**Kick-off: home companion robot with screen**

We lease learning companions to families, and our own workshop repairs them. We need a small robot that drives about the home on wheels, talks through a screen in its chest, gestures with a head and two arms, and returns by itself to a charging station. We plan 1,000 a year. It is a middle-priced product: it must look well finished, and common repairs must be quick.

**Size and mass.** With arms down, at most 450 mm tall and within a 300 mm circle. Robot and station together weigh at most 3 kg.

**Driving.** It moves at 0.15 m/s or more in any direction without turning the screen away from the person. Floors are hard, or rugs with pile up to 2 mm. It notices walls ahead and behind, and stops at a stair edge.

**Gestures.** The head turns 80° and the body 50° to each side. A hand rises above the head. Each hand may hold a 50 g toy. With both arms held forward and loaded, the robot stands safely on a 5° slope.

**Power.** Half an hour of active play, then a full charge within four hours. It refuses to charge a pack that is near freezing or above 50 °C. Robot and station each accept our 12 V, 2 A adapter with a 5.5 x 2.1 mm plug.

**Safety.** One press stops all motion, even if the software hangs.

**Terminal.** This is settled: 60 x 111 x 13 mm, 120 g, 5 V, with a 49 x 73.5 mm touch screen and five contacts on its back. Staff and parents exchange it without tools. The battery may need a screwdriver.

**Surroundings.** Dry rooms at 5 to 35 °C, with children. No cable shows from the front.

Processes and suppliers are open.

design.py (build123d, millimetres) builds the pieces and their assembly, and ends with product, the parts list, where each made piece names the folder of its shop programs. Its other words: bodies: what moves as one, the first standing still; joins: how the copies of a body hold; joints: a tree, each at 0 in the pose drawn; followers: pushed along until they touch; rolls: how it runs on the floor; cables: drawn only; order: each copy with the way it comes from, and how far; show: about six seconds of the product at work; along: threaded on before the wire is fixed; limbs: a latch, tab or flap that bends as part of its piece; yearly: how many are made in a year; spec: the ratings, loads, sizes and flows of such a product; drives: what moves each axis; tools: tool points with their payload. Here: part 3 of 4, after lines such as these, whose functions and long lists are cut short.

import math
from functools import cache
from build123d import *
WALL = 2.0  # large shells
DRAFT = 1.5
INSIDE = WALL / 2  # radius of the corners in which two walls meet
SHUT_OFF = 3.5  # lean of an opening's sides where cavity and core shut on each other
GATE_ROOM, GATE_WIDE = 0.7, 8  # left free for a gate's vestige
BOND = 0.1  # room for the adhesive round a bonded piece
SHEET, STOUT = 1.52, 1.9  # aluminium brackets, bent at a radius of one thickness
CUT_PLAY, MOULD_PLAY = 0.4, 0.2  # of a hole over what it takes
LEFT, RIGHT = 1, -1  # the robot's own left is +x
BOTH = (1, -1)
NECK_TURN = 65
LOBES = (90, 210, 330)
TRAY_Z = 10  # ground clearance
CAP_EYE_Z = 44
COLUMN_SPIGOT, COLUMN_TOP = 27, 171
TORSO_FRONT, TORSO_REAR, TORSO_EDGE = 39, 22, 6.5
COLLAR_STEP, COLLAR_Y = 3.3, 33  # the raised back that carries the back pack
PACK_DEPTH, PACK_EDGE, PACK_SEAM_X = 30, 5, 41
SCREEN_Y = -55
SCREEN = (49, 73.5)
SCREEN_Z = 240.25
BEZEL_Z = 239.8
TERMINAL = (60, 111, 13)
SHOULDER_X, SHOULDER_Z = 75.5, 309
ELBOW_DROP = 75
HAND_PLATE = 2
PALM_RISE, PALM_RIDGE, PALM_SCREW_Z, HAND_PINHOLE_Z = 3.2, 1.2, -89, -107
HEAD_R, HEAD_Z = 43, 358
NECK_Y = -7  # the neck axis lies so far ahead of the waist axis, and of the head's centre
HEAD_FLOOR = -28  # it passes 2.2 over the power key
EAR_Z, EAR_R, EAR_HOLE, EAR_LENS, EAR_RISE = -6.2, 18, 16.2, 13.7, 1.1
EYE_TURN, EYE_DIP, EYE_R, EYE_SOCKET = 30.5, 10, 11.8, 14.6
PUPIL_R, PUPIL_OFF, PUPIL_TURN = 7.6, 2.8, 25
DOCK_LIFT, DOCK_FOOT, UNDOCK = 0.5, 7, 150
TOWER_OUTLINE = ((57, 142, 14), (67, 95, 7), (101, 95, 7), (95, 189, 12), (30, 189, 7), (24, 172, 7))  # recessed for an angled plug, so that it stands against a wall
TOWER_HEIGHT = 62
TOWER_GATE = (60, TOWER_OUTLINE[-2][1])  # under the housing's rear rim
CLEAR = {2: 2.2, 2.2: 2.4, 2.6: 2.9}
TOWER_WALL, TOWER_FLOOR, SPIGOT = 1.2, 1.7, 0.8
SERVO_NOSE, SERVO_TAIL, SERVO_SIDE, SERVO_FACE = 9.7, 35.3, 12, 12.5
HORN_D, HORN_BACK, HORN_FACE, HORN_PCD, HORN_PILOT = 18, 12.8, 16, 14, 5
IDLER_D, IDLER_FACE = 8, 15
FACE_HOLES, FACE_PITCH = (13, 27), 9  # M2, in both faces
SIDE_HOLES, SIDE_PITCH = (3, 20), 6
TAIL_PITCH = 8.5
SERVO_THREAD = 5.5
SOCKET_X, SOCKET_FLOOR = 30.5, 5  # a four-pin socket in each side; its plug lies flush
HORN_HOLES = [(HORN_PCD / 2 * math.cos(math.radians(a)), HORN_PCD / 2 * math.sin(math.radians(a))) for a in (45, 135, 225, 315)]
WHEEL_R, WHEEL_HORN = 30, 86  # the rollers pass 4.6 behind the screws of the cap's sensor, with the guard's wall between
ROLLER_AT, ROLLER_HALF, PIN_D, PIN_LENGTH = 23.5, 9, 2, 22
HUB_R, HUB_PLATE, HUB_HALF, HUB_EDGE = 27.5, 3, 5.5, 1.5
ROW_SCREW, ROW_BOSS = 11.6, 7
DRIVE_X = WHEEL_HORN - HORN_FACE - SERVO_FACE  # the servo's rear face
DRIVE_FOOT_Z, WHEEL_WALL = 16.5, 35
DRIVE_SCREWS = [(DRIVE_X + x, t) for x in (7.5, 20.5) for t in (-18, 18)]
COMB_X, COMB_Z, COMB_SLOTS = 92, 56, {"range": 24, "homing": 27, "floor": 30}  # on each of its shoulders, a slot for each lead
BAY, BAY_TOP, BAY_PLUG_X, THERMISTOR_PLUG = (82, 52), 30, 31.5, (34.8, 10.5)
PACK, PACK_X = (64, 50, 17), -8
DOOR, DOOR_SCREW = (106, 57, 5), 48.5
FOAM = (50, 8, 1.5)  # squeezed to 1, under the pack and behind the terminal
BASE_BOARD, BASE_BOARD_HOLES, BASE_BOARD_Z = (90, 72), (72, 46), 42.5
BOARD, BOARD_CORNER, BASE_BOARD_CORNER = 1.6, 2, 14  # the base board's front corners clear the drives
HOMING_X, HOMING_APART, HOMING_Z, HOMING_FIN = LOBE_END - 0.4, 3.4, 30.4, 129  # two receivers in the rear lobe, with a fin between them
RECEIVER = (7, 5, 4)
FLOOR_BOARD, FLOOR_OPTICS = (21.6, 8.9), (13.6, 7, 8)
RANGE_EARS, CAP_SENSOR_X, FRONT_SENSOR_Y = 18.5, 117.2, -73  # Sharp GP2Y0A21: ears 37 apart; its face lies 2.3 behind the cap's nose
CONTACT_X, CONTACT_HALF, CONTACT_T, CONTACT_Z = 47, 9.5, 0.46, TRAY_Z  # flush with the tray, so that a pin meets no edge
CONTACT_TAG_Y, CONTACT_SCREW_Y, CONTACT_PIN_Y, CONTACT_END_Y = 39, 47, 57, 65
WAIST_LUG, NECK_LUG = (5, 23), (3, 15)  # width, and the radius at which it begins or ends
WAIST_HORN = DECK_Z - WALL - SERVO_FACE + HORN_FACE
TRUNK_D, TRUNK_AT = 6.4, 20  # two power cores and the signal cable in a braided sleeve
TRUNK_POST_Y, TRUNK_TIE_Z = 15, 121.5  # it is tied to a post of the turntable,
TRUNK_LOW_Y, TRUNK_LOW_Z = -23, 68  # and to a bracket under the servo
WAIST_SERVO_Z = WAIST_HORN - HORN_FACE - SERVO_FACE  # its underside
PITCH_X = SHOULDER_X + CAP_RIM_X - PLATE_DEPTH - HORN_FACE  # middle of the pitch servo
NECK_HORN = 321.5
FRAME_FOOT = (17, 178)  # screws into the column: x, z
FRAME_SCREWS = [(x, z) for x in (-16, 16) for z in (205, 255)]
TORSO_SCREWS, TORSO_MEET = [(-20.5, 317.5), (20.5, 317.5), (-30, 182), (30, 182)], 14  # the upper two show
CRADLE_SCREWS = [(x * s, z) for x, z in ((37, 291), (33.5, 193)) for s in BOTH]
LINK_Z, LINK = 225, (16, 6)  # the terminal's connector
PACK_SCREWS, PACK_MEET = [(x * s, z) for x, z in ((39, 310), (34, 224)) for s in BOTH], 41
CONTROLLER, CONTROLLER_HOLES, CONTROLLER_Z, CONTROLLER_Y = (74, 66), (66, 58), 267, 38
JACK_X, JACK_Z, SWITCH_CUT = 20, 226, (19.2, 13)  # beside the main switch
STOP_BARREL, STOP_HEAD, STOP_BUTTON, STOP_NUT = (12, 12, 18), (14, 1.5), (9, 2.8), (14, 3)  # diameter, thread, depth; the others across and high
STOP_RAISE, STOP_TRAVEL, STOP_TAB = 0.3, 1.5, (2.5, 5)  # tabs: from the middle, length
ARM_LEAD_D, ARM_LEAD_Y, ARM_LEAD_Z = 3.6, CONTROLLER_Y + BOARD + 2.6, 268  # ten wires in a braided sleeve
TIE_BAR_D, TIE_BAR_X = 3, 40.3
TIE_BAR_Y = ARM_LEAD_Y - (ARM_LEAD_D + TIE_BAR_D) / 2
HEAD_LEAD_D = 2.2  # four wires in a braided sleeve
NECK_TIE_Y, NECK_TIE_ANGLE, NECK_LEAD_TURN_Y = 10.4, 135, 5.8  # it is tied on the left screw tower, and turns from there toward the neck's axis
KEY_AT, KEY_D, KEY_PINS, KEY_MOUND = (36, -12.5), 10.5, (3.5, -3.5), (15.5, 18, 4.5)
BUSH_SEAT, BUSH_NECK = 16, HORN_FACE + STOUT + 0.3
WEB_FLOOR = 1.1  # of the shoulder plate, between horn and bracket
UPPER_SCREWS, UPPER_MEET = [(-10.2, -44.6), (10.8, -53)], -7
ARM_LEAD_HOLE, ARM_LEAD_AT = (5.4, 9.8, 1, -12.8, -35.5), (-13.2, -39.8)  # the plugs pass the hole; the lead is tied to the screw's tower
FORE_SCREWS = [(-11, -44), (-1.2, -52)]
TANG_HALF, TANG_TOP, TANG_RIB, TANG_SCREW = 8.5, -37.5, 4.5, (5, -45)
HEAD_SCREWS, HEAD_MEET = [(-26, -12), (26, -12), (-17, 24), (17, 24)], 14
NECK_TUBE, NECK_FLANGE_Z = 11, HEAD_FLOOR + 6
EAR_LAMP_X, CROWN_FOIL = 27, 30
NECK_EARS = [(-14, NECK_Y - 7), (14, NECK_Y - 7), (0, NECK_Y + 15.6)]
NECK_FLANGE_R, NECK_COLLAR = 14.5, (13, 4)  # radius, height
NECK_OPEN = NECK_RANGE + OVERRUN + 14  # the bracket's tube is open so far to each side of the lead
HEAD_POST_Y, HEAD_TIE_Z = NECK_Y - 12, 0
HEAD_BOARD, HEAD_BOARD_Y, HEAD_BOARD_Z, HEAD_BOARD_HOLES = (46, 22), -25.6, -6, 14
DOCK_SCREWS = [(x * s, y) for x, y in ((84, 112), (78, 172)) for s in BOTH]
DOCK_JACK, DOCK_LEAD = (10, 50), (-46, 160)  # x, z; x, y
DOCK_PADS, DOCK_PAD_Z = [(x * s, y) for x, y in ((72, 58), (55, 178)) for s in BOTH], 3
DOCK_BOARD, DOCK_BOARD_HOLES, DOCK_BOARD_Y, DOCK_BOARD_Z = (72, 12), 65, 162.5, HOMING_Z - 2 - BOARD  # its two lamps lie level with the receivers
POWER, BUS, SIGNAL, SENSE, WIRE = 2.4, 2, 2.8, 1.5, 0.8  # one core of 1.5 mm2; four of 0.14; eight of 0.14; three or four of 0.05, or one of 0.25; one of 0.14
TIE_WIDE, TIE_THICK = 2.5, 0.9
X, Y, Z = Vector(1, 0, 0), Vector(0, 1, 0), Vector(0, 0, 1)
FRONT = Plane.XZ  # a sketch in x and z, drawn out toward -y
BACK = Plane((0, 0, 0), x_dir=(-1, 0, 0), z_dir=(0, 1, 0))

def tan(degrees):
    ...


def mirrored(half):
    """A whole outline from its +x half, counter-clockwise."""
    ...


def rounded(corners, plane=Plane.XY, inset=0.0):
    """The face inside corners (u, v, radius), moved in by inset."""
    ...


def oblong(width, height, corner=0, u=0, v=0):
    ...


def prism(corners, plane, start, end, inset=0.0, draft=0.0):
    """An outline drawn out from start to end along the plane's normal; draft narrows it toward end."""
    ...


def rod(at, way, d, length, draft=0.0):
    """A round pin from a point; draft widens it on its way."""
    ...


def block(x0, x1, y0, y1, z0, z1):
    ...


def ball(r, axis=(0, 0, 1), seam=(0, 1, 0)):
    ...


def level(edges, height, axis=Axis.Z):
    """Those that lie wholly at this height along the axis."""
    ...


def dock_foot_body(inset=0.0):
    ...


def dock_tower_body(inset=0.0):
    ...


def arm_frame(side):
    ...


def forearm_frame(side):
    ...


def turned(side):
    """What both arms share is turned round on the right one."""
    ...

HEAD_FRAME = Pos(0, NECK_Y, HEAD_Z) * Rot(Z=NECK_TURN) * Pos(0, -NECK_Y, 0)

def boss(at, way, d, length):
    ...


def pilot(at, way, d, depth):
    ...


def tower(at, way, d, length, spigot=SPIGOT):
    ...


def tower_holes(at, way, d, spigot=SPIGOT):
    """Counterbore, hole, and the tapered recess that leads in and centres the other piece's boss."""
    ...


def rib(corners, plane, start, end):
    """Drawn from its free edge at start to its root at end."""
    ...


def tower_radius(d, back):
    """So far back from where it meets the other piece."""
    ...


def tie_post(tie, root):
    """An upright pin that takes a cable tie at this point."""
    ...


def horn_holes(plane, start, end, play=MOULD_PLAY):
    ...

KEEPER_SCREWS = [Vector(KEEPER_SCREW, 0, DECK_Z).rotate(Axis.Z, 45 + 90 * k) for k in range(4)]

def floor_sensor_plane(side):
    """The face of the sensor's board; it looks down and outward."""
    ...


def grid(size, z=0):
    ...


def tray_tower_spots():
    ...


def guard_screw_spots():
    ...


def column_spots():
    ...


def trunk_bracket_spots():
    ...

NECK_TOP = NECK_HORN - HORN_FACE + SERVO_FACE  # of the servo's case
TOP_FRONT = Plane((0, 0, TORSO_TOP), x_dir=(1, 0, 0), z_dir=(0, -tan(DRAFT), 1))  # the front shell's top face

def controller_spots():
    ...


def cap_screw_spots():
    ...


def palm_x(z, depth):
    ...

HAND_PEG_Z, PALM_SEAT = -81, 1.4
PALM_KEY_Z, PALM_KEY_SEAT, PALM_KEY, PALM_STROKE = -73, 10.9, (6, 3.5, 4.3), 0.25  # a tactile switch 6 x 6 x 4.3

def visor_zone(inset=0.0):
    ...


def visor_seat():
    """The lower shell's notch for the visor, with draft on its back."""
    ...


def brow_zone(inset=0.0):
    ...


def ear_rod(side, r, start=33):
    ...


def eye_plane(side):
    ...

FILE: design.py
def make_lower_head_shell():
    floor = HEAD_FLOOR + WALL
    with BuildPart() as room:
        add(ball(HEAD_R - WALL))
        split(bisect_by=Plane.XY.offset(floor))
        fillet(level(room.edges(), floor), INSIDE)
        add(visor_seat())
        add([tower((x, y, HEAD_MEET), Z, 2.2, HEAD_MEET - HEAD_FLOOR) for x, y in HEAD_SCREWS], mode=Mode.SUBTRACT)
    with BuildPart() as shell:
        add(ball(HEAD_R))
        add(block(-50, 50, -50, 50, HEAD_FLOOR, 0), mode=Mode.INTERSECT)
        add([room.part, *(ear_rod(s, EAR_HOLE) for s in BOTH)], mode=Mode.SUBTRACT)
        add([tower((x, y, HEAD_MEET), Z, 2.2, HEAD_MEET) for x, y in HEAD_SCREWS])
        add([boss((x, y, NECK_FLANGE_Z), -Z, 2.2, NECK_FLANGE_Z - floor) for x, y in NECK_EARS])
        add([rib(oblong(1.3, 8, 0, s * (EAR_LAMP_X + 1.7)), Plane.XY, EAR_Z, floor) for s in BOTH])  # saddles for the ears' lamps
        add([rod((s * EAR_LAMP_X, 0, EAR_Z), X * s, 5 + BOND, 4) for s in BOTH], mode=Mode.SUBTRACT)
        add(prism(oblong(NECK_LUG[0] + 0.7, 6, 0, 0, NECK_Y - NECK_LUG[1] + 2.6), Plane.XY, HEAD_FLOOR, floor), mode=Mode.SUBTRACT)  # the bracket's lug passes
        add([hole for x, y in HEAD_SCREWS for hole in tower_holes((x, y, HEAD_MEET), Z, 2.2)], mode=Mode.SUBTRACT)
        add([*(pilot((x, y, NECK_FLANGE_Z), -Z, 2.2, 5) for x, y in NECK_EARS), rod((0, NECK_Y, HEAD_FLOOR), Z, 2 * NECK_TUBE + 0.4, WALL)], mode=Mode.SUBTRACT)
    return shell.part


NECK_TOWER, NECK_TOWER_R = Vector(TORSO_SCREWS[1][0], NECK_TIE_Y, TORSO_SCREWS[1][1]), tower_radius(2.6, TORSO_MEET - NECK_TIE_Y + TIE_WIDE / 2)
NECK_LEAD = NECK_TOWER + X.rotate(Axis.Y, -NECK_TIE_ANGLE) * (NECK_TOWER_R + HEAD_LEAD_D / 2)  # where the head's lead is tied


def neck_opening():
    """Through it the lead, which stands still, reaches the neck's axis at every angle of the head."""
    floor, high = NECK_HORN - HEAD_Z + WALL, 25
    tube = NECK_FLANGE_Z - floor
    middle = math.degrees(math.atan2(NECK_LEAD_TURN_Y - NECK_Y, NECK_LEAD.X))
    ends = [X.rotate(Axis.Z, middle + s * NECK_OPEN) * 60 for s in BOTH]
    kept = ((0, 0, 0), *((end.X, end.Y, 0) for end in ends))
    with BuildPart() as opening:
        add(rod((0, NECK_Y, floor), Z, 2 * NECK_TUBE + 0.2, tube, SHUT_OFF))
        add(rod((0, NECK_Y, NECK_FLANGE_Z), Z, 2 * (NECK_TUBE + tube * tan(SHUT_OFF)) + 0.2, high - tube, 0.6))
        add(prism(kept, Plane((0, NECK_Y, floor)), 0, high, 0, SHUT_OFF), mode=Mode.SUBTRACT)
    return opening.part


def make_head_bracket():
    """A collar stiffens the flange where the tube is open, and the lead is tied to the post."""
    horn, top, (width, reach), inner = NECK_HORN - HEAD_Z, NECK_FLANGE_Z + WALL, NECK_LUG, HORN_D / 2 + 0.5
    with BuildPart() as bracket:
        add(rod((0, NECK_Y, horn), Z, 2 * NECK_TUBE - 0.1, NECK_FLANGE_Z - horn, 0.6))
        with BuildSketch(Plane.XY.offset(NECK_FLANGE_Z)):
            with Locations((0, NECK_Y)):
                Circle(NECK_FLANGE_R)
                Rectangle(width + 2, reach + 0.5, align=(Align.CENTER, Align.MAX))
            for x, y in NECK_EARS:
                SlotCenterPoint((x / 2, (y + NECK_Y) / 2), (x, y), 7)
        extrude(amount=top - NECK_FLANGE_Z)
        add(rib(oblong(width, reach - inner, 0, 0, NECK_Y - (reach + inner) / 2), Plane.XY, NECK_TOP + 0.4 - HEAD_Z, NECK_FLANGE_Z))  # stop lug
        radius, high = NECK_COLLAR
        add(rod((0, NECK_Y, top + high), -Z, 2 * radius, high, 1))
        add([rod((0, NECK_Y, horn + WALL), Z, HORN_D + 0.4, 20, 0.6), neck_opening(), rod((0, NECK_Y, top), Z, 2 * NECK_TUBE + 0.9, high, 1)], mode=Mode.SUBTRACT)
        add(tie_post((0, HEAD_POST_Y, HEAD_TIE_Z), top))
        add([*horn_holes(Plane((0, NECK_Y, 0)), horn, horn + WALL), *(rod((x, y, NECK_FLANGE_Z), Z, CLEAR[2.2], 3) for x, y in NECK_EARS)], mode=Mode.SUBTRACT)
    return bracket.part


def head_board_spots():
    return [Vector(0, HEAD_BOARD_Y, HEAD_BOARD_Z + s * HEAD_BOARD_HOLES / 2) for s in BOTH]


def eye_socket():
    with BuildPart() as socket:
        with BuildSketch(Plane.XZ):
            rim, floor = math.sqrt(HEAD_R**2 - EYE_SOCKET**2), math.sqrt((HEAD_R - 0.7) ** 2 - EYE_R**2)
            Polygon((0, 36), (EYE_R, 36), (EYE_R, floor), (EYE_SOCKET - 0.6, rim - 0.5), (EYE_SOCKET + 1, rim + 1), (0, HEAD_R + 3), align=None)
        revolve(axis=Axis.Z)
    return socket.part


def make_visor():
    with BuildPart() as room:
        add(ball(HEAD_R - WALL))
        add([boss(at, -Y, 2.2, 20) for at in head_board_spots()], mode=Mode.SUBTRACT)
    with BuildPart() as visor:
        add(ball(HEAD_R))
        add(visor_zone(BOND), mode=Mode.INTERSECT)
        add([room.part, *(ear_rod(s, EAR_HOLE) for s in BOTH), *(eye_plane(s) * eye_socket() for s in BOTH)], mode=Mode.SUBTRACT)
        screwed, pegged = head_board_spots()  # the screw lies over the lower shell's rim, where a driver reaches it
        add(pilot(screwed, -Y, 2.2, 13), mode=Mode.SUBTRACT)
        add(rod(pegged, Y, CLEAR[2.2] - MOULD_PLAY, BOARD + 0.6, -1))
    return visor.part


def make_brow():
    with BuildPart() as brow:
        add(ball(HEAD_R + 0.3))
        add(brow_zone(BOND), mode=Mode.INTERSECT)
        add([ball(HEAD_R - WALL), visor_zone()], mode=Mode.SUBTRACT)
    return brow.part


def curved_disc(zone, inner, outer, seam):
    """What a zone cuts from the shell between two radii of the head."""
    with BuildPart() as disc:
        add(ball(outer, Y, seam))
        add(zone, mode=Mode.INTERSECT)
        add(ball(inner, Y, seam), mode=Mode.SUBTRACT)
    return disc.part


def make_ear_ring():
    with BuildPart() as ring:
        add(curved_disc(ear_rod(1, EAR_R, 25), HEAD_R + 0.03, HEAD_R + EAR_RISE, -X))
        add(curved_disc(ear_rod(1, EAR_HOLE - 0.1, 25), HEAD_R - WALL, HEAD_R + 0.5, -X))  # spigot
        add([curved_disc(ear_rod(1, EAR_LENS, 25), HEAD_R - 1, HEAD_R + 3, -X), ear_rod(1, EAR_LENS - 1.2, 25)], mode=Mode.SUBTRACT)
    return ring.part


def make_ear_lens():
    return curved_disc(ear_rod(1, EAR_LENS - BOND, 25), HEAD_R - 0.97, HEAD_R + 0.7, -X)


def pupil_rod(r):
    return rod((0, -PUPIL_OFF, 30), Z, 2 * r, 20)


def make_eye_ring():
    with BuildPart() as eye:
        add(curved_disc(rod((0, 0, 30), Z, 2 * EYE_R - 0.2, 20), HEAD_R - WALL - 1.1, HEAD_R - 0.1, -Z))
        add(curved_disc(rod((0, 0, 30), Z, 2 * EYE_R + 2.8, 20), HEAD_R - WALL - 1.1, HEAD_R - WALL - 0.03, -Z))  # flange
        add(pupil_rod(PUPIL_R), mode=Mode.SUBTRACT)
    return eye.part


def make_pupil():
    return curved_disc(pupil_rod(PUPIL_R - BOND), HEAD_R - 2.4, HEAD_R - 0.3, -Z)


# ================================================================ charging station
def dock_board_spots():
    return [Vector(s * DOCK_BOARD_HOLES / 2, DOCK_BOARD_Y, DOCK_BOARD_Z) for s in BOTH]

def make_station_foot():
    with BuildPart() as foot:
        add(dock_foot_body())
        add(dock_foot_body(WALL), mode=Mode.SUBTRACT)
        add([rod((s * CONTACT_X, CONTACT_PIN_Y, DOCK_FOOT - 4), Z, 7, 2.5, 1) for s in BOTH])
        add([rod((x, y, DOCK_PAD_Z), Z, 10.4, DOCK_FOOT - WALL - DOCK_PAD_Z) for x, y in DOCK_PADS])  # seats for the rubber feet
        add([rod((x, y, DOCK_PAD_Z), Z, 6, DOCK_FOOT - WALL - DOCK_PAD_Z) for x, y in DOCK_PADS], mode=Mode.SUBTRACT)
        add([boss((x, y, DOCK_LIFT), Z, 2.6, DOCK_FOOT - WALL) for x, y in DOCK_SCREWS] + [boss(at, -Z, 2.2, DOCK_BOARD_Z - DOCK_FOOT) for at in dock_board_spots()])
        add([rib(oblong(1.2, 6, 0, s * CONTACT_X + t * 1.45, y), Plane.XY, 0.6, DOCK_FOOT - 1) for s in BOTH for t in BOTH for y in (80, 120)])  # the wires are bonded between them
        add([rod((s * CONTACT_X, CONTACT_PIN_Y, 0), Z, 3.92, DOCK_FOOT) for s in BOTH], mode=Mode.SUBTRACT)
        add(prism(oblong(GATE_WIDE, 5, 1, *TOWER_GATE), Plane.XY, DOCK_FOOT, DOCK_FOOT - GATE_ROOM, 0, DRAFT), mode=Mode.SUBTRACT)  # room for the housing's gate
        add(prism(oblong(10, 8, 3, *DOCK_LEAD), Plane.XY, DOCK_FOOT - WALL, DOCK_FOOT), mode=Mode.SUBTRACT)
        add([*(pilot((x, y, 0), Z, 2.6, DOCK_FOOT) for x, y in DOCK_SCREWS), *(pilot(at, -Z, 2.2, 8) for at in dock_board_spots())], mode=Mode.SUBTRACT)
    return foot.part


def dock_wall_y(z, rear):
    return TOWER_OUTLINE[-rear][1] + (z - DOCK_FOOT) * tan(DRAFT) * (1 - 2 * rear)


def dock_wall_holes():
    """For the jack, and for the two homing beams."""
    x, z = DOCK_JACK
    return [rod((x, dock_wall_y(z, True) - 4, z), Y, 8 + MOULD_PLAY, 50), prism(oblong(20, 7, 2, 0, HOMING_Z), BACK, 60, dock_wall_y(HOMING_Z, False) + WALL + INSIDE)]


def make_station_housing():
    with BuildPart() as room:
        add(dock_tower_body(WALL))
        add([tower((x, y, DOCK_FOOT), -Z, 2.6, TOWER_HEIGHT, 0) for x, y in DOCK_SCREWS], mode=Mode.SUBTRACT)
        fillet([edge for hole in room.faces().sort_by(Axis.Z)[-1].inner_wires() for edge in hole.edges()], INSIDE)
        front, rear = TOWER_OUTLINE[0][1], DOCK_BOARD_Y - DOCK_BOARD[1] / 2 - 0.5
        add(rib(oblong(1.3, rear - front, 0, 0, (front + rear) / 2), Plane.XY, HOMING_Z - 5.5, DOCK_FOOT + TOWER_HEIGHT), mode=Mode.SUBTRACT)  # it parts the left beam from the right
        fillet([edge for edge in room.edges(Select.NEW) if edge.center().Z > HOMING_Z], INSIDE / 2)
    with BuildPart() as housing:
        add(dock_tower_body())
        add(room.part, mode=Mode.SUBTRACT)
        add([*dock_wall_holes(), *(hole for x, y in DOCK_SCREWS for hole in tower_holes((x, y, DOCK_FOOT), -Z, 2.6, 0))], mode=Mode.SUBTRACT)
    return housing.part


# ================================================================ circuit boards
def circuit_board(size, holes, front_corner=BOARD_CORNER):
    with BuildPart() as board:
        with BuildSketch():
            add(rounded(mirrored(((size[0] / 2, -size[1] / 2, front_corner), (size[0] / 2, size[1] / 2, BOARD_CORNER)))))
            with Locations(*holes):
                Circle(CLEAR[2.2] / 2, mode=Mode.SUBTRACT)
        extrude(amount=BOARD)
    return board.part


def make_base_board():
    return circuit_board(BASE_BOARD, grid(BASE_BOARD_HOLES), BASE_BOARD_CORNER)


def make_controller_board():
    return circuit_board(CONTROLLER, grid(CONTROLLER_HOLES))


def make_head_board():
    return circuit_board(HEAD_BOARD, [(0, s * HEAD_BOARD_HOLES / 2) for s in BOTH])


def make_station_board():
    return circuit_board(DOCK_BOARD, [(s * DOCK_BOARD_HOLES / 2, 0) for s in BOTH])


# ================================================================ bought units
SERVO_TAPS = [  # mouth, and the way in
    *((Vector(h, s * FACE_PITCH, t * SERVO_FACE), Z * -t) for h in FACE_HOLES for s in BOTH for t in BOTH),
    *((Vector(h, s * SERVO_SIDE, t * SIDE_PITCH), Y * -s) for h in SIDE_HOLES for s in BOTH for t in BOTH),
    *((Vector(SERVO_TAIL, s * TAIL_PITCH, t * TAIL_PITCH), -X) for s in BOTH for t in BOTH),
    (Vector(0, 0, 1 - IDLER_FACE), Z),
]


def make_servo_case():
    with BuildPart() as case:
        add(prism(((SERVO_TAIL, -SERVO_SIDE, 1), (SERVO_TAIL, SERVO_SIDE, 1), (-SERVO_NOSE, SERVO_SIDE, 7), (-SERVO_NOSE, -SERVO_SIDE, 7)), Plane.XY, -SERVO_FACE, SERVO_FACE))
        chamfer([edge for face in case.faces().filter_by(Axis.Z) for edge in face.edges()], 0.8)
        add(rod((0, 0, -SERVO_FACE), -Z, IDLER_D, IDLER_FACE - SERVO_FACE))
        add([rod((0, 0, SERVO_FACE), -Z, 6.1, 8), rod((0, 0, SERVO_FACE - 8), Z, 8.1, 2.2), rod((0, 0, -IDLER_FACE), Z, HORN_PILOT, 1)], mode=Mode.SUBTRACT)
        add([rod(at, way, 2, SERVO_THREAD) for at, way in SERVO_TAPS], mode=Mode.SUBTRACT)
        add([block(SOCKET_X - 2.3, SOCKET_X + 2.3, s * SOCKET_FLOOR, s * SERVO_SIDE, -5, 5) for s in BOTH], mode=Mode.SUBTRACT)  # JST PH, four pins
    return case.part


def make_servo_horn():
    with BuildPart() as horn:
        add([rod((0, 0, HORN_BACK), Z, HORN_D, HORN_FACE - HORN_BACK), rod((0, 0, HORN_BACK), -Z, 6, HORN_BACK - SERVO_FACE + 7.9), rod((0, 0, HORN_FACE), Z, HORN_PILOT, 1.4)])
        chamfer(horn.faces().sort_by(Axis.Z)[-1].edges(), 0.3)
        add(rod((0, 0, SERVO_FACE - 7.9), Z, 8, 2))  # the output gear, which keeps the shaft in the case
        add([rod((u, v, HORN_BACK), Z, 2, HORN_FACE - HORN_BACK) for u, v in HORN_HOLES], mode=Mode.SUBTRACT)
    return horn.part


SCREW_HEADS = {2: (4, 1.6), 2.2: (4.2, 1.8), 2.6: (4.9, 2.1)}


def make_screw(d, length):
    """Pan head with a cross recess: ISO 7045 at M2, the others form their own thread."""
    head, high = SCREW_HEADS[d]
    tip = [(0.75, -length), (1, 0.25 - length)] if d == 2 else [(0.1 * d, -length), (d / 2, 0.8 * d - length)]
    with BuildPart() as screw:
        with BuildSketch(Plane.XZ):
            Polygon((0, -length), *tip, (d / 2, 0), (head / 2, 0), (head / 2, high / 2), (head / 3, high), (0, high), align=None)
        revolve(axis=Axis.Z)
        with BuildSketch(Plane.XY.offset(high)):
            Rectangle(head / 2, 0.5)
            Rectangle(0.5, head / 2)
        extrude(amount=-high / 2, mode=Mode.SUBTRACT)
    return screw.part


def make_wheel_bolt():  # ISO 4762 M2x25
    with BuildPart() as bolt:
        with BuildSketch(Plane.XZ):
            Polygon((0, -25), (0.75, -25), (1, -24.75), (1, 0), (1.9, 0), (1.9, 1.8), (1.7, 2), (0, 2), align=None)
        revolve(axis=Axis.Z)
        with BuildSketch(Plane.XY.offset(2)):
            RegularPolygon(0.75, 6, major_radius=False)
        extrude(amount=-1, mode=Mode.SUBTRACT)
    return bolt.part


def make_roller_pin():
    with BuildPart() as pin:
        add(rod((0, 0, 0), Z, PIN_D, PIN_LENGTH))
        chamfer(pin.edges().filter_by(GeomType.CIRCLE), 0.2)
    return pin.part


def make_range_sensor():
    """It looks along +z from the front of its ears; the socket is at +y."""
    with BuildPart() as sensor:
        add([block(-14.75, 14.75, -6.5, 6.5, -1.5, 4.8), prism(oblong(29.5, 9, 2), Plane.XY, 4.8, 12), prism(oblong(44.5, 7.5, 3.5), Plane.XY, -1.5, 0), block(-5, 5, 6.5, 11, -1.5, 3)])
        add([*(rod((s * RANGE_EARS, 0, 0), -Z, 3.2, 2) for s in BOTH), rod((-10, 0, 12), -Z, 6, 1), prism(oblong(15, 6, 2, 5), Plane.XY, 11, 12)], mode=Mode.SUBTRACT)
    return sensor.part


def make_floor_sensor():  # it looks along +z from the face of its board; its pins are at +x
    (length, width), (long, wide, high) = FLOOR_BOARD, FLOOR_OPTICS
    with BuildPart() as sensor:
        add([prism(oblong(length, width), Plane.XY, -BOARD, 0), prism(oblong(long, wide), Plane.XY, 0, high), block(length / 2 - 2.5, length / 2, -3.8, 3.8, -BOARD - 2.5, -BOARD)])
        add([rod((s * 3.4, 0, high), -Z, 4.6, 0.8) for s in BOTH], mode=Mode.SUBTRACT)
    return sensor.part


def make_battery_pack():
    with BuildPart() as pack:
        Box(*PACK)
        fillet(pack.edges(), 2.5)
    return pack.part


def make_main_switch():
    with BuildPart() as switch:
        add([prism(oblong(21, 15, 1), Plane.XY, 0, 2), prism(oblong(SWITCH_CUT[0] - 0.2, SWITCH_CUT[1] - 0.2), Plane.XY, -12.5, 0)])
        add(prism(((-8.3, 2, 0), (8.3, 2, 0), (8.3, 5, 0), (0, 2.6, 0), (-8.3, 2.3, 0)), FRONT, -5, 5))
        add([prism(((s * 9.4, -WALL - 0.02, 0), (s * 10.1, -WALL - 0.4, 0), (s * 9.4, -8, 0)), FRONT, -2.8, 2.8) for s in BOTH])  # snap wedges
        add([block(x - 0.4, x + 0.4, -2.4, 2.4, -20, -12.5) for x in (0, 7)])
    return switch.part


KEY_Z, SPEAKER_Z = 193.3, 289.8


def make_terminal():
    """The removable computer, from the middle of its face, which looks along +z."""
    with BuildPart() as terminal:
        add(prism(oblong(*TERMINAL[:2], 6), Plane.XY, -TERMINAL[2], 0))
        fillet(terminal.faces().sort_by(Axis.Z)[0].edges(), 2.5)
        with BuildSketch():
            with Locations((0, SCREEN_Z - BEZEL_Z)):
                Rectangle(*SCREEN)
            with Locations((0, KEY_Z - BEZEL_Z)):
                RectangleRounded(10.4, 9.4, 2.2)
            with Locations((0, SPEAKER_Z - BEZEL_Z)):
                SlotOverall(14, 1.6)
        extrude(amount=-1, mode=Mode.SUBTRACT)
    return terminal.part


def make_terminal_screen():
    with BuildPart() as screen:
        add(prism(oblong(*SCREEN, 0, 0, SCREEN_Z - BEZEL_Z), Plane.XY, -1, -0.15))
    return screen.part


def make_terminal_key():
    with BuildPart() as key:
        add(prism(oblong(10.2, 9.2, 2.1, 0, KEY_Z - BEZEL_Z), Plane.XY, -1, 0.3))
        add(prism(oblong(3.4, 4, 0.8, 0, KEY_Z - BEZEL_Z), Plane.XY, -0.3, 0.3), mode=Mode.SUBTRACT)
    return key.part


def make_terminal_connector():
    with BuildPart() as link:
        add([prism(oblong(*LINK), Plane.XY, -9, 0), prism(oblong(LINK[0] + 4, LINK[1] + 3), Plane.XY, 0, 0.8)])
        add([rod((2.5 * k, 0, 0.8), Z, 1, 0.2) for k in range(-2, 3)])
    return link.part


def make_power_key():
    with BuildPart() as key:
        add([rod((0, 0, -1.5), Z, KEY_D - 2 * BOND, 4.5), rod((0, 0, -1.5), -Z, KEY_D + 2, 2.2)])
        add([rod((s * KEY_PINS[0], KEY_PINS[1], -3.7), -Z, 0.8, 2.5) for s in BOTH])  # terminals
        fillet(key.faces().sort_by(Axis.Z)[-1].edges(), 1.5)
    return key.part


def make_stop_switch():  # panel push button 12 mm, from the face on which its head seats
    (barrel, thread, depth), (head, high), (apart, tab) = STOP_BARREL, STOP_HEAD, STOP_TAB
    with BuildPart() as switch:
        add(rod((0, 0, 0), Z, head, high))
        chamfer(switch.edges().sort_by(Axis.Z)[-1], 0.8)
        add([rod((0, 0, 0), -Z, barrel, thread), rod((0, 0, 0), -Z, barrel - 2, depth), *(prism(oblong(0.5, 2.2, 0, s * apart), Plane.XY, -depth - tab, -depth) for s in BOTH)])
        add(rod((0, 0, high), -Z, STOP_BUTTON[0] + 0.2, STOP_BUTTON[1] - STOP_RAISE + STOP_TRAVEL + 0.1), mode=Mode.SUBTRACT)
    return switch.part


def make_stop_button():  # the moving part of that switch
    with BuildPart() as button:
        add(rod((0, 0, STOP_HEAD[1] + STOP_RAISE), -Z, *STOP_BUTTON))
        fillet(button.edges().sort_by(Axis.Z)[-1], 0.25)
    return button.part


def make_stop_nut():
    with BuildPart() as nut:
        with BuildSketch(Plane.XY.offset(-WALL)):
            RegularPolygon(STOP_NUT[0] / 2, 6, major_radius=False)
            Circle(STOP_BARREL[0] / 2, mode=Mode.SUBTRACT)
        extrude(amount=-STOP_NUT[1])
    return nut.part


def make_remote_receiver():  # it looks along +z from the middle of its lens; its leads point along +x
    length, width, depth = RECEIVER
    with BuildPart() as receiver:
        add([block(-width / 2, length - width / 2, -width / 2, width / 2, -depth, 0), block(0, length + 1.5, -2.2, 2.2, 0.2 - depth, 0.7 - depth)])
    return receiver.part


def make_palm_sensor():
    side, body, _ = PALM_KEY
    with BuildPart() as sensor:
        add([prism(oblong(side, side), Plane.XY, 0, body), *(prism(oblong(9, 0.7, 0, 0, s * 2.25), Plane.XY, 0, 0.3) for s in BOTH)])
        add([rod((0, 0, body), -Z, 3.6, 0.4), rod((0, 0, body - 0.4), -Z, 4.4, 0.5 + PALM_STROKE)], mode=Mode.SUBTRACT)
    return sensor.part


def make_palm_button():  # the moving part of that switch
    _, body, high = PALM_KEY
    with BuildPart() as button:
        add([rod((0, 0, high), -Z, 3.5, high - body + 0.4), rod((0, 0, body - 0.4), -Z, 4.3, 0.5)])
    return button.part


def make_ear_lamp():
    with BuildPart() as lamp:
        add([rod((0, 0, 0), Z, 5.8, 1), rod((0, 0, 1), Z, 5, 7.6), *(prism(oblong(0.5, 0.5, 0, s * 1.27), Plane.XY, -4, 0) for s in BOTH)])
        fillet(lamp.faces().sort_by(Axis.Z)[-1].edges(), 2.4)
    return lamp.part


def make_touch_foil():
    return curved_disc(rod((0, 0, 30), Z, CROWN_FOIL, 20), HEAD_R - WALL - 0.2, HEAD_R - WALL - 0.03, -Z)


def make_rubber_foot():
    with BuildPart() as foot:
        add(rod((0, 0, -DOCK_PAD_Z), Z, 8.4, DOCK_PAD_Z, 15))
    return foot.part


def make_foam_strip():
    with BuildPart() as strip:
        add(prism(oblong(*FOAM[:2]), Plane.XY, 0, FOAM[2]))
    return strip.part


def cable_tie(r, far, reach, turn=0):
    """A band round two bars, of radius r at the origin and of radius far at reach along +x; its head is at -x, or turned from there."""
    slope = (r - far) / reach
    with BuildPart() as tie:
        for grow, mode in ((TIE_THICK, Mode.ADD), (0, Mode.SUBTRACT)):
            with BuildSketch() as loop:
                ends = [(x + size * slope, size * math.sqrt(1 - slope**2)) for x, size in ((0, r + grow), (reach, far + grow))]
                Polygon(*ends, *((x, -y) for x, y in reversed(ends)), align=None)
                with Locations((reach, 0)):
                    Circle(far + grow)
                Circle(r + grow)
                if grow:
                    with Locations(Rot(Z=turn) * Pos(-r - 2, 0)):
                        Rectangle(3.6, 4.4)
            extrude(loop.sketch, amount=TIE_WIDE / 2, both=True, mode=mode)
    return tie.part


ARM_TIE_Y, ARM_TIE_WAY = 9.5, Vector(ARM_LEAD_AT[0] - UPPER_SCREWS[0][0], 0, ARM_LEAD_AT[1] - UPPER_SCREWS[0][1])


def make_arm_tie():
    return cable_tie(tower_radius(2.2, ARM_TIE_Y + TIE_WIDE / 2 - UPPER_MEET), ARM_LEAD_D / 2, ARM_TIE_WAY.length)


def make_stop_tie():  # it binds the arm's lead to a bar of the torso's rear shell
    return cable_tie(ARM_LEAD_D / 2, TIE_BAR_D / 2, ARM_LEAD_Y - TIE_BAR_Y)


def make_neck_tie():  # round the screw's tower and the head's lead, with its head hanging down
    return cable_tie(NECK_TOWER_R, HEAD_LEAD_D / 2, NECK_TOWER_R + HEAD_LEAD_D / 2, NECK_TIE_ANGLE - 90)


def make_head_tie():
    return cable_tie(HEAD_LEAD_D / 2, TIE_BAR_D / 2, (HEAD_LEAD_D + TIE_BAR_D) / 2)


def make_turntable_tie():
    return cable_tie(TRUNK_D / 2, TIE_BAR_D / 2, TRUNK_AT - TRUNK_POST_Y)


def make_trunk_tie():
    return cable_tie(TRUNK_D / 2, math.hypot(TIE_BAR_D, SHEET) / 2, (TRUNK_D + SHEET) / 2)


def make_jack():  # barrel socket 5.5 x 2.1
    with BuildPart() as jack:
        add([rod((0, 0, 0), Z, 10, 2), rod((0, 0, 0), -Z, 8, 8), rod((0, 0, -8), -Z, 6.5, 5)])
        add(rod((0, 0, 2), -Z, 5.7, 9), mode=Mode.SUBTRACT)
        add(rod((0, 0, -7), Z, 2, 8))
    return jack.part


def make_jack_nut():
    with BuildPart() as nut:
        with BuildSketch():
            RegularPolygon(6.5, 6, major_radius=False)
            Circle(4, mode=Mode.SUBTRACT)
        extrude(amount=4)
    return nut.part


def make_spring_pin():  # pressed in by 1 of its 2 of stroke; the knurl on its shank, 4.3 across, is drawn plain
    with BuildPart() as pin:
        add([rod((0, 0, 0), -Z, 4, 4.5), rod((0, 0, 0), Z, 5.4, 0.5), rod((0, 0, 0.5), Z, 2.4, CONTACT_Z - DOCK_FOOT - 0.5)])
        fillet(pin.faces().sort_by(Axis.Z)[-1].edges(), 1.15)
    return pin.part


# ================================================================ where each copy stands
def frame(at, x_dir, z_dir):
    return Plane(at, x_dir=x_dir, z_dir=z_dir).location


def spot(place, *xyz):
    return (place * Pos(*xyz)).position


def heading(place, way):
    return spot(place, way) - place.position


SIDES = {LEFT: "left", RIGHT: "right"}
WHEELS = dict(zip(("rear wheel", "right wheel", "left wheel"), (Rot(Z=lobe) for lobe in LOBES)))
ARM = {side: arm_frame(side) for side in BOTH}
FOREARM = {side: forearm_frame(side) for side in BOTH}
HAND = {side: FOREARM[side] * turned(side) for side in BOTH}
HANGING = frame((0, 0, 0), -Z, -Y)  # a servo with its horn to the front and its tail down

SERVOS = {  # joint: where the case stands and its body, where the horn stands and its body
    **{name: (place := lobe * frame((DRIVE_X + SERVO_FACE, 0, WHEEL_R), Z, X), "base", place, name) for name, lobe in WHEELS.items()},
    "waist": (place := frame((0, 0, WAIST_HORN - HORN_FACE), -Y, Z), "base", place, "torso"),
    "neck": (place := frame((0, NECK_Y, NECK_HORN - HORN_FACE), Y, Z), "torso", place * Rot(Z=NECK_TURN), "head"),
}
for side, word in SIDES.items():
    SERVOS[f"{word} shoulder pitch"] = (frame((side * PITCH_X, 0, SHOULDER_Z), -Z, X * side), "torso", ARM[side] * frame((side * (PITCH_X - SHOULDER_X), 0, 0), -Z, X * side), f"{word} shoulder")
    SERVOS[f"{word} shoulder roll"] = (ARM[side] * HANGING, f"{word} upper arm", ARM[side] * HANGING, f"{word} shoulder")
    SERVOS[f"{word} elbow"] = (FOREARM[side] * HANGING, f"{word} forearm", ARM[side] * Pos(Z=-ELBOW_DROP) * HANGING, f"{word} upper arm")
CASE = {joint: row[0] for joint, row in SERVOS.items()}
HORN = {joint: row[2] for joint, row in SERVOS.items()}


def servo(joint):
    """The wheels' servos have the same case as the others."""
    kind, joints = ("Wheel servo", list(WHEELS)) if joint in WHEELS else ("Servo", list(SERVOS)[len(WHEELS):])
    return [f"{kind} {part}-{joints.index(joint) + 1}" for part in ("case", "horn")]


ROWS = {name: [HORN[name] * Pos(Z=HORN_FACE + HUB_HALF * (1 + 2 * row)) * Rot(Z=45 * (1 - row)) for row in (0, 1)] for name in WHEELS}
HUB_PLACES = [row * Rot(Z=45 + flip / 2) * Rot(X=flip) for rows in ROWS.values() for row in rows for flip in (180, 0)]
ROLLER_PLACES = [row * Rot(Z=90 * k) * frame((ROLLER_AT, 0, 0), X, Y) for rows in ROWS.values() for row in rows for k in range(4)]
RANGE_PLACES = [*(lobe * frame((CAP_SENSOR_X, 0, CAP_EYE_Z), Y, X) for lobe in WHEELS.values()), frame((0, FRONT_SENSOR_Y, CAP_EYE_Z), X, -Y)]
FLOOR_PLACES = {(name, side): lobe * floor_sensor_plane(side).location for name, lobe in WHEELS.items() for side in BOTH}
BUSH_PLACES = [CASE[f"{word} {joint}"] * Rot(X=180) for word in SIDES.values() for joint in ("shoulder roll", "elbow")]
TERMINAL_PLACE = frame((0, SCREEN_Y, BEZEL_Z), X, -Y)
CONTROLLER_PLACE = frame((0, CONTROLLER_Y, CONTROLLER_Z), -X, Y)
HEAD_BOARD_PLACE = HEAD_FRAME * frame((0, HEAD_BOARD_Y + BOARD, HEAD_BOARD_Z), X, -Y)
EYE_PLACES = [HEAD_FRAME * eye_plane(side).location * Rot(Z=-side * PUPIL_TURN) for side in BOTH]
JACK_PLACES = [frame((JACK_X, COLLAR_Y + PACK_DEPTH, JACK_Z), X, Y), frame((DOCK_JACK[0], dock_wall_y(DOCK_JACK[1], True), DOCK_JACK[1]), X, (0, 1, tan(DRAFT)))]
SWITCH_PLACE = frame((0, COLLAR_Y + PACK_DEPTH, JACK_Z), X, Y)
DOCK_BOARD_PLACE = Pos(0, DOCK_BOARD_Y, DOCK_BOARD_Z)
EAR_LAMP_PLACES = [HEAD_FRAME * frame((side * EAR_LAMP_X, 0, EAR_Z), Z, X * side) for side in BOTH]
KEY_PLACES = {side: TOP_FRONT.location * Pos(side * KEY_AT[0], KEY_AT[1]) for side in BOTH}
RECEIVER_PLACES = [HEAD_BOARD_PLACE * Pos(Z=BOARD + RECEIVER[2]), *(frame((side * HOMING_APART, HOMING_X, HOMING_Z), X * side, Y) for side in BOTH)]
FOAM_PLACES = [*(Pos(PACK_X, s * 14, TRAY_Z + WALL) for s in BOTH), *(frame((s * 20, -TORSO_FRONT - WALL, BEZEL_Z), Z, -Y) for s in BOTH)]
ARM_TIE_PLACES = [ARM[s] * frame((s * UPPER_SCREWS[0][0], ARM_TIE_Y, UPPER_SCREWS[0][1]), (s * ARM_TIE_WAY.X, 0, ARM_TIE_WAY.Z), Y) for s in BOTH]
PALM_SENSOR_PLACE = frame((PALM_KEY_SEAT, 0, PALM_KEY_Z), Y, -X)

# ---------------------------------------------------------------- screws, set by set
# They engage 2 d at least, but a horn is 3.2 thick and takes 3, at the elbows 2.5. The M2 screws go in with a thread locker for plastics.
SCREW_KINDS = {"Screw M2x4": (2, 4), "Screw M2x5": (2, 5), "Screw M2x6": (2, 6), "Wheel bolt": (2, 25), "Tapping screw 2.2x6.5": (2.2, 6.5), "Tapping screw 2.2x9.5": (2.2, 9.5), "Tapping screw 2.6x8": (2.6, 8)}
M2_SHORT, M2_HORN, M2, M2_LONG, SMALL, SMALL_LONG, LARGE = SCREW_KINDS
SCREW_PLACES = {kind: [] for kind in SCREW_KINDS}
SCREW_SETS = {}


def screws(name, kind, body, place, seats, way):
    """Lists a set of screws: where their heads bear, and the way that they go in, both as seen from place."""
    first = len(SCREW_PLACES[kind]) + 1
    SCREW_PLACES[kind] += [place * Plane(at, z_dir=-way).location for at in seats]
    SCREW_SETS[name] = ([f"{kind}-{first + k}" for k in range(len(seats))], body, heading(place, -way))


def horn_screws(joint, kind, grip):
    screws(f"{joint} horn", kind, SERVOS[joint][3], HORN[joint], [(u, v, HORN_FACE + grip) for u, v in HORN_HOLES], -Z)


def face_screws(joint, face, grip, holes=FACE_HOLES, name="case"):
    screws(f"{joint} {name}", M2, SERVOS[joint][1], CASE[joint], [(h, s * FACE_PITCH, face * (SERVO_FACE + grip)) for h in holes for s in BOTH], Z * -face)


HERE = Location()
for name, lobe in WHEELS.items():
    horn_screws(name, M2_LONG, 4 * HUB_HALF)
    for k, row in enumerate(ROWS[name]):
        screws(f"{name} row {k}", SMALL_LONG, name, row * Rot(Z=45), [(s * ROW_SCREW, 0, HUB_PLATE) for s in BOTH], -Z)
    face_screws(name, -1, STOUT)
    screws(f"{name} foot", LARGE, "base", lobe, [(r, t, DRIVE_FOOT_Z + STOUT) for r, t in DRIVE_SCREWS], -Z)
    screws(f"{name} guard", M2, "base", lobe, guard_screw_spots(), -Z)
for k, place in enumerate(RANGE_PLACES):
    screws(f"range sensor {k}", LARGE, "base", place, [(s * RANGE_EARS, 0, -1.5) for s in BOTH], Z)
screws("contacts", SMALL, "base", HERE, [(s * CONTACT_X, CONTACT_SCREW_Y, CONTACT_Z) for s in BOTH], Z)
screws("base board", SMALL, "base", HERE, grid(BASE_BOARD_HOLES, BASE_BOARD_Z + BOARD), -Z)
screws("base", LARGE, "base", HERE, [at - Z * TOWER_FLOOR for at in tray_tower_spots()], Z)
screws("door", LARGE, "base", HERE, [(s * DOOR_SCREW, 0, TRAY_Z) for s in BOTH], Z)
face_screws("waist", 1, WALL)
screws("trunk bracket", M2, "base", HERE, trunk_bracket_spots(), Z)
horn_screws("waist", M2_HORN, WALL)
screws("keeper", SMALL, "base", HERE, [at - Z * WALL for at in KEEPER_SCREWS], Z)
screws("column", LARGE, "torso", HERE, [at + Z * TOWER_FLOOR for at in column_spots()], -Z)
horn_screws("neck", M2_HORN, WALL)
face_screws("neck", 1, STOUT, FACE_HOLES[:1], "stop")
for face, word in ((-1, "front"), (1, "rear")):
    y = face * (SERVO_SIDE + STOUT)
    face_screws("neck", -1, STOUT, [FACE_HOLES[face > 0]], word)
    screws(f"{word} plate", M2, "torso", HERE, [(s * (PITCH_X + t * SIDE_PITCH), y, SHOULDER_Z - h) for s in BOTH for t in BOTH for h in SIDE_HOLES], Y * -face)
    screws(f"{word} foot", LARGE, "torso", HERE, [(s * FRAME_FOOT[0], y, FRAME_FOOT[1]) for s in BOTH], Y * -face)
screws("torso front", LARGE, "torso", HERE, [(x, -SERVO_SIDE, z) for x, z in FRAME_SCREWS], -Y)
screws("torso rear", LARGE, "torso", HERE, [(x, TORSO_MEET - TOWER_FLOOR, z) for x, z in TORSO_SCREWS], Y)
screws("cradle", LARGE, "torso", HERE, [(x, -TORSO_FRONT - WALL, z) for x, z in CRADLE_SCREWS], Y)
screws("controller", SMALL, "torso", HERE, [at + Y * BOARD for at in controller_spots()], -Y)
screws("back cover", LARGE, "torso", HERE, [(x, PACK_MEET + TOWER_FLOOR, z) for x, z in PACK_SCREWS], -Y)
screws("head bracket", SMALL, "head", HEAD_FRAME, [(x, y, NECK_FLANGE_Z + WALL) for x, y in NECK_EARS], -Z)
screws("head board", SMALL, "head", HEAD_FRAME, [head_board_spots()[0] + Y * BOARD], -Y)
screws("crown", SMALL_LONG, "head", HEAD_FRAME, [(x, y, HEAD_MEET - TOWER_FLOOR) for x, y in HEAD_SCREWS], Z)
for side, word in SIDES.items():
    upper, fore = f"{word} upper arm", f"{word} forearm"
    horn_screws(f"{word} shoulder pitch", M2, WEB_FLOOR + STOUT)
    for joint, kind, grip in ((f"{word} shoulder roll", M2_HORN, STOUT), (f"{word} elbow", M2_SHORT, SHEET)):
        horn_screws(joint, kind, grip)
        screws(f"{joint} idler", M2, SERVOS[joint][1], CASE[joint], [(0, 0, -BUSH_SEAT)], Z)
    face_screws(f"{word} shoulder roll", -1, TOWER_FLOOR, FACE_HOLES[1:])
    face_screws(f"{word} elbow", -1, WALL, FACE_HOLES[1:])
    screws(f"{word} elbow bracket", M2, upper, ARM[side], [(a * TAIL_PITCH, b * TAIL_PITCH, -SERVO_TAIL - SHEET) for a in BOTH for b in BOTH], Z)
    screws(upper, SMALL_LONG, upper, ARM[side], [(side * x, UPPER_MEET + TOWER_FLOOR, z) for x, z in UPPER_SCREWS], -Y)
    screws(fore, SMALL_LONG, fore, FOREARM[side], [(side * x, TOWER_FLOOR, z) for x, z in FORE_SCREWS], -Y)
    screws(f"{word} cap", SMALL, f"{word} shoulder", ARM[side], [(side * at.X, at.Y - 0.2, at.Z) for at in cap_screw_spots()], -Y)
    screws(f"{word} hand bracket", M2, fore, HAND[side], [(SERVO_SIDE + SHEET, s * SIDE_PITCH, -SIDE_HOLES[1]) for s in BOTH], -X)
    screws(f"{word} tang", SMALL, fore, HAND[side], [(SERVO_SIDE + SHEET, s * TANG_SCREW[0], TANG_SCREW[1]) for s in BOTH], -X)
    screws(f"{word} palm", SMALL_LONG, fore, HAND[side], [(palm_x(PALM_SCREW_Z, HAND_PLATE) - PALM_SEAT, 0, PALM_SCREW_Z)], X)
screws("station", LARGE, "station", HERE, [(x, y, DOCK_FOOT + TOWER_FLOOR) for x, y in DOCK_SCREWS], -Z)
screws("station board", SMALL, "station", HERE, [at + Z * BOARD for at in dock_board_spots()], -Z)


# ================================================================ sockets and leads
BASE_SOCKETS = {  # JST PH, and XT30 for the pack's current: x, y, turn. The pack's and its thermistor's are on the underside, and are reached through the door
    "right wheel": (-40.5, -11, 90), "right range": (-40.5, 0, 90), "right floor 2": (-40.5, 10, 90),
    "left wheel": (40.5, -11, 90), "left range": (40.5, 0, 90), "left floor 1": (40.5, 10, 90), "pack": (BAY_PLUG_X, 0, 270), "thermistor": (*THERMISTOR_PLUG, 270),
    "right floor 1": (-27, -31.5, 0), "front range": (-16, -31.5, 0), "waist": (16, -31.5, 0), "left floor 2": (27, -31.5, 0),
    "rear floor 1": (-38.5, 31.5, 0), "right homing": (-29, 31.5, 0), "rear range": (-19.5, 31.5, 0), "rear wheel": (-9, 31.5, 0),
    "contacts": (20, 31.5, 0), "left homing": (29, 31.5, 0), "rear floor 2": (38.5, 31.5, 0), "signal trunk": (0, 25, 0), "power trunk": (0, 17.5, 180),
}
CONTROLLER_SOCKETS = {  # seen from behind
    "power trunk": (-14, -10, 180), "jack": (-2.5, -24, 0), "signal trunk": (11.5, -24, 0), "terminal": (24, -16.5, 0),
    "left pitch": (-25, 24, 0), "head": (-13.5, 24, 0), "neck": (13.5, 24, 0), "right pitch": (25, 24, 0), "switch": (-30, 16.5, 0), "left key": (-21, 16.5, 0), "right key": (21, 16.5, 0), "stop": (30, 16.5, 0),
    "left arm": (-23, ARM_LEAD_Z - CONTROLLER_Z, 270), "right arm": (23, ARM_LEAD_Z - CONTROLLER_Z, 90),
}
HEAD_SOCKETS = {"head": (11, 0, 90), "ears": (-10, 0, 90), "touch": (-16.5, 0, 90)}  # on the underside
DOCK_SOCKETS = {"jack": (25, 0, 90), "pins": (-25, 0, 90)}
PLUG, XT_PLUG, XT_PITCH, LEAD_BEND = 4, 10, 5, 3.4  # a lead ends so high in its socket; its bends are so many diameters
RED, DARK, PALE = ("red plastic",), ("black plastic",), ("grey plastic",)
FOUR = (*DARK, *RED, "blue plastic", "yellow plastic")  # ground, supply, and two signals


def lead(d, finishes, *runs, sleeve=0):
    """A sheathed cable, or a bundle of wires, of straight legs and round bends. Each run (body, place, corners) lies on one body; between two runs it hangs free. sleeve: the diameter of a braid round it."""
    path = []
    for body, place, corners in runs:
        spots = [spot(place, Vector(corner)) for corner in corners]
        ways = [(b - a).normalized() for a, b in zip(spots, spots[1:])]
        path.append((body, spots[0], ways[0]))
        for corner, before, after in zip(spots[1:], ways, ways[1:]):
            reach = LEAD_BEND * max(d, sleeve) * tan(before.get_angle(after) / 2)
            path += [(body, corner - before * reach, before), (body, corner + after * reach, after)]
        path.append((body, spots[-1], ways[-1]))
    sides = [Plane(path[0][1], z_dir=path[0][2]).x_dir]
    for (_, _, before), (_, _, after) in zip(path, path[1:]):  # the wires stay side by side through each bend
        sides.append(sides[-1] - (before + after) * (sides[-1].dot(after) / (1 + before.dot(after))))
    count = len(finishes)
    off = d / 2 / (1 + math.sin(math.pi / count)) if count > 1 else 0
    cores = [{"d": round(d - 2 * off, 1), "finish": finish,
              "through": [[body, list(at + side.rotate(Axis((0, 0, 0), way), 360 * k / count) * off), list(way)] for (body, at, way), side in zip(path, sides)]} for k, finish in enumerate(finishes)]
    return cores + lead(sleeve, DARK, *runs) if sleeve else cores


def plug(sockets, place, name, rise, across=0):
    """The end of a lead in a board's socket, and its first corner above it."""
    x, y, turn = sockets[name]
    return [spot(place * Pos(x, y, BOARD) * Rot(Z=turn), across, 0, h) for h in (XT_PLUG if name == "power trunk" else PLUG, rise)]

def from_base(name, rise=14, across=0):
    return plug(BASE_SOCKETS, Pos(Z=BASE_BOARD_Z), name, rise, across)


def from_controller(name, rise=15, across=0):
    return plug(CONTROLLER_SOCKETS, CONTROLLER_PLACE, name, rise, across)


def from_head(name, rise, across=0):
    x, z, _ = HEAD_SOCKETS[name]
    return [(x, HEAD_BOARD_Y + BOARD + h, HEAD_BOARD_Z + z + across) for h in (PLUG, rise)]


def into_servo(joint, side, gap=8):
    return [spot(CASE[joint], SOCKET_X, side * y, 0) for y in (SERVO_SIDE + gap, SOCKET_FLOOR + 1)]


def base_lead(d, finishes, *corners):
    return lead(d, finishes, ("base", HERE, corners))


def torso_lead(d, finishes, *corners):
    return lead(d, finishes, ("torso", HERE, corners))


def through_comb(name, slot, side, end):
    """Over the wheel's guard, to a corner at this radius."""
    return [spot(WHEELS[name], r, side * COMB_SLOTS[slot], COMB_Z) for r in (DRIVE_X, end)]


def lobe_leads(name, side, range_place):
    word = name.split()[0]
    floor = [base_lead(SENSE, PALE, *from_base(f"{word} floor {n}"), *through_comb(name, "floor", s, 98), *(spot(FLOOR_PLACES[name, s], 9.5, 0, -h) for h in (12, 3.5))) for n, s in enumerate(BOTH, 1)]
    to_cap = [*through_comb(name, "range", side, 104), spot(WHEELS[name], 118.5, side * 17, 60), spot(range_place, 0, 16, 0), spot(range_place, 0, 10, 0)]
    return [base_lead(BUS, FOUR, *from_base(name, 16.5), *into_servo(name, -side)), base_lead(SENSE, PALE, *from_base(f"{word} range"), *to_cap), *floor]


def in_sleeve(x, inward):
    """From the tie under the waist servo the trunk hangs in a free bow, rises through the middle of the deck's slot, and is tied on the turntable. The two runs, for a core that lies so far off its middle."""
    return ([(x, TRUNK_LOW_Y + y, TRUNK_LOW_Z + inward) for y in (-8, 5)], [(x, TRUNK_AT - inward, z) for z in (WAIST_SERVO_Z + 10, COLUMN_TOP + 10)])


def trunk(d, finishes, start, wide, x, inward, end):
    """From its plug round a service loop into the sleeve, and from the sleeve's top out to the back pack."""
    (_, low), (high, top) = in_sleeve(x, inward)
    corner, turn = start[-1], TRUNK_LOW_Y - wide
    return lead(d, finishes, ("base", HERE, [*start, (-wide, corner.Y, corner.Z), (-wide, turn, low[2] + 1), (x, turn, low[2]), low]),
                ("torso", HERE, [high, Vector(top) + Z * 9, (end[0].X, TRUNK_AT, 207), (end[0].X, TRUNK_AT, end[0].Z), *end]))


def neck_lead():
    """Tied on the torso and in the head, and on the neck's axis in between: it only twists as the head turns, and is drawn over no edge."""
    start, (x, _, z), y = from_controller("head"), NECK_LEAD, HEAD_POST_Y + (TIE_BAR_D + HEAD_LEAD_D) / 2
    end = from_head("head", 21)
    return lead(SENSE, FOUR, ("torso", HERE, [*start, (15, start[1].Y, 306.5), (15, 29, 306.5), (x, 16.8, z), (x, NECK_LEAD_TURN_Y, z), (0, NECK_Y, HEAD_Z + HEAD_FLOOR + 1.5), (0, NECK_Y, HEAD_Z + NECK_FLANGE_Z + 1)]),
                ("head", HEAD_FRAME, [(0, y, HEAD_TIE_Z - 2), (0, y, HEAD_TIE_Z + 16), (*end[1][:2], HEAD_TIE_Z + 16), *reversed(end)]), sleeve=HEAD_LEAD_D)


def arm_leads(side):
    """The sleeve is tied at both ends, and its loop hangs inboard of the arm's swing. Inside the arm its wires lie flat side by side: four to the roll servo, four to the elbow, two to the palm."""
    word, upper, fore = SIDES[side], f"{SIDES[side]} upper arm", f"{SIDES[side]} forearm"

    def handed(*corners):
        return [(side * x, y, z) for x, y, z in corners]

    def over_elbow(y, finish, *ends):
        return lead(WIRE, (finish,), (upper, ARM[side], handed(split_at, (x, y, z), (-7, y, -38), (-2, y, -43), (-2, y, -50))), (fore, FOREARM[side], handed((-13.3, y, 2), *ends)))

    (x, z), out, turn, pitch = ARM_LEAD_AT, ARM_LEAD_Y, -15.2, from_controller(f"{word} pitch")
    split_at, pins = (x, 6.5, z), list(zip((-3, -1, 1, 3), FOUR))
    return [
        torso_lead(BUS, FOUR, *pitch, *handed((28, pitch[1].Y, 307), (28, 22, 307)), *into_servo(f"{word} shoulder pitch", side, 10)),
        lead(ARM_LEAD_D, DARK, ("torso", HERE, handed((29, out, ARM_LEAD_Z), (54.7, out, ARM_LEAD_Z), (52, 66, 210), (52, 37, 210), (52, 37, 248))),  # 165 hang outside; the raised arm takes 135
             (upper, ARM[side], handed((x, 27, z + 5), (x, 13.5, z), split_at))),
        *(lead(WIRE, (finish,), (upper, ARM[side], handed(split_at, (x, y, z), (turn, y, -SOCKET_X), (-SOCKET_FLOOR - 1, y, -SOCKET_X)))) for y, finish in pins),
        *(over_elbow(0.45 * y, finish, (turn, y, -SOCKET_X), (-SOCKET_FLOOR - 1, y, -SOCKET_X)) for y, finish in pins),
        *(over_elbow(2.3 * s, *PALE, (turn, 4.5 * s, -36.4), (8.3, s, -36.4), (8.3, s, -62), (PALM_KEY_SEAT - 0.7, 4 * s, PALM_KEY_Z + 2.3)) for s in BOTH),
    ]


def top_lead(name, d, finishes, side, pole, *ends):
    """Forward over the frame, between the neck servo and a pitch servo."""
    start, x = from_controller(name, 13, pole), side * 23 - pole
    return torso_lead(d, finishes, *start, (x, start[1].Y, 309.5), (x, 27, 309.5), (side * 15 - pole, 17, 312.6), *ends)


def head_lead(d, finishes, *corners):
    return lead(d, finishes, ("head", HEAD_FRAME, corners))


def dock_lead(finishes, name, pole, *corners):
    return lead(SENSE, finishes, ("station", HERE, [*plug(DOCK_SOCKETS, DOCK_BOARD_PLACE, name, 14 + pole, pole), *corners]))


# The leads to the base shell, the back cover, the crown and the station's housing lie in loops, so that these lift clear while they are plugged in.
LEADS = [
    *(cable for name, side, place in zip(WHEELS, (1, -1, 1), RANGE_PLACES) for cable in lobe_leads(name, side, place)),
    base_lead(SENSE, PALE, *from_base("front range", 20), (-16, 6, 63), (-36, 6, 65), (-33, -46, 66), (0, -57, 63), spot(RANGE_PLACES[3], 0, 17, 0), spot(RANGE_PLACES[3], 0, 10, 0)),
    *(base_lead(SENSE, PALE, *from_base(f"{word} homing"), *(comb := through_comb("rear wheel", "homing", -side, 116.5)), (comb[1].X, comb[1].Y, HOMING_Z), spot(place, RECEIVER[0] + 1, 0, -RECEIVER[2]))
      for (side, word), place in zip(SIDES.items(), RECEIVER_PLACES[1:])),
    base_lead(BUS, FOUR, *from_base("waist", 27), (44, -24, 71), (44, 20, 72), (28, 20, 76), (28, -SOCKET_X, 80), *into_servo("waist", 1, 12)),
    lead(TRUNK_D, DARK, *((body, HERE, run) for body, run in zip(("base", "torso"), in_sleeve(0, 0)))),
    trunk(SIGNAL, PALE, from_base("signal trunk", 29), 27, 0, -1.3, [(end := from_controller("signal trunk", 17.6))[1] - Z * 19.5, *reversed(end)]),
    *(cable for side in BOTH for cable in arm_leads(side)),
    torso_lead(BUS, FOUR, *(start := from_controller("neck")), (-19, start[1].Y, 305.5), *into_servo("neck", 1, 7)),
    torso_lead(BUS, PALE, *(start := from_controller("terminal", 16)), (-18.5, start[1].Y, 228), (-18.5, 28, 228), (0, 15, LINK_Z), (0, 8.5 - TORSO_FRONT - WALL, LINK_Z)),
    neck_lead(),
    head_lead(WIRE, PALE, *from_head("touch", 12), (-16.5, -12, 22), (-8, 14, 22), (-8, 14, -4), (-8, 0, -4), (-8, 0, math.sqrt((HEAD_R - WALL - 0.2) ** 2 - 8**2))),
]
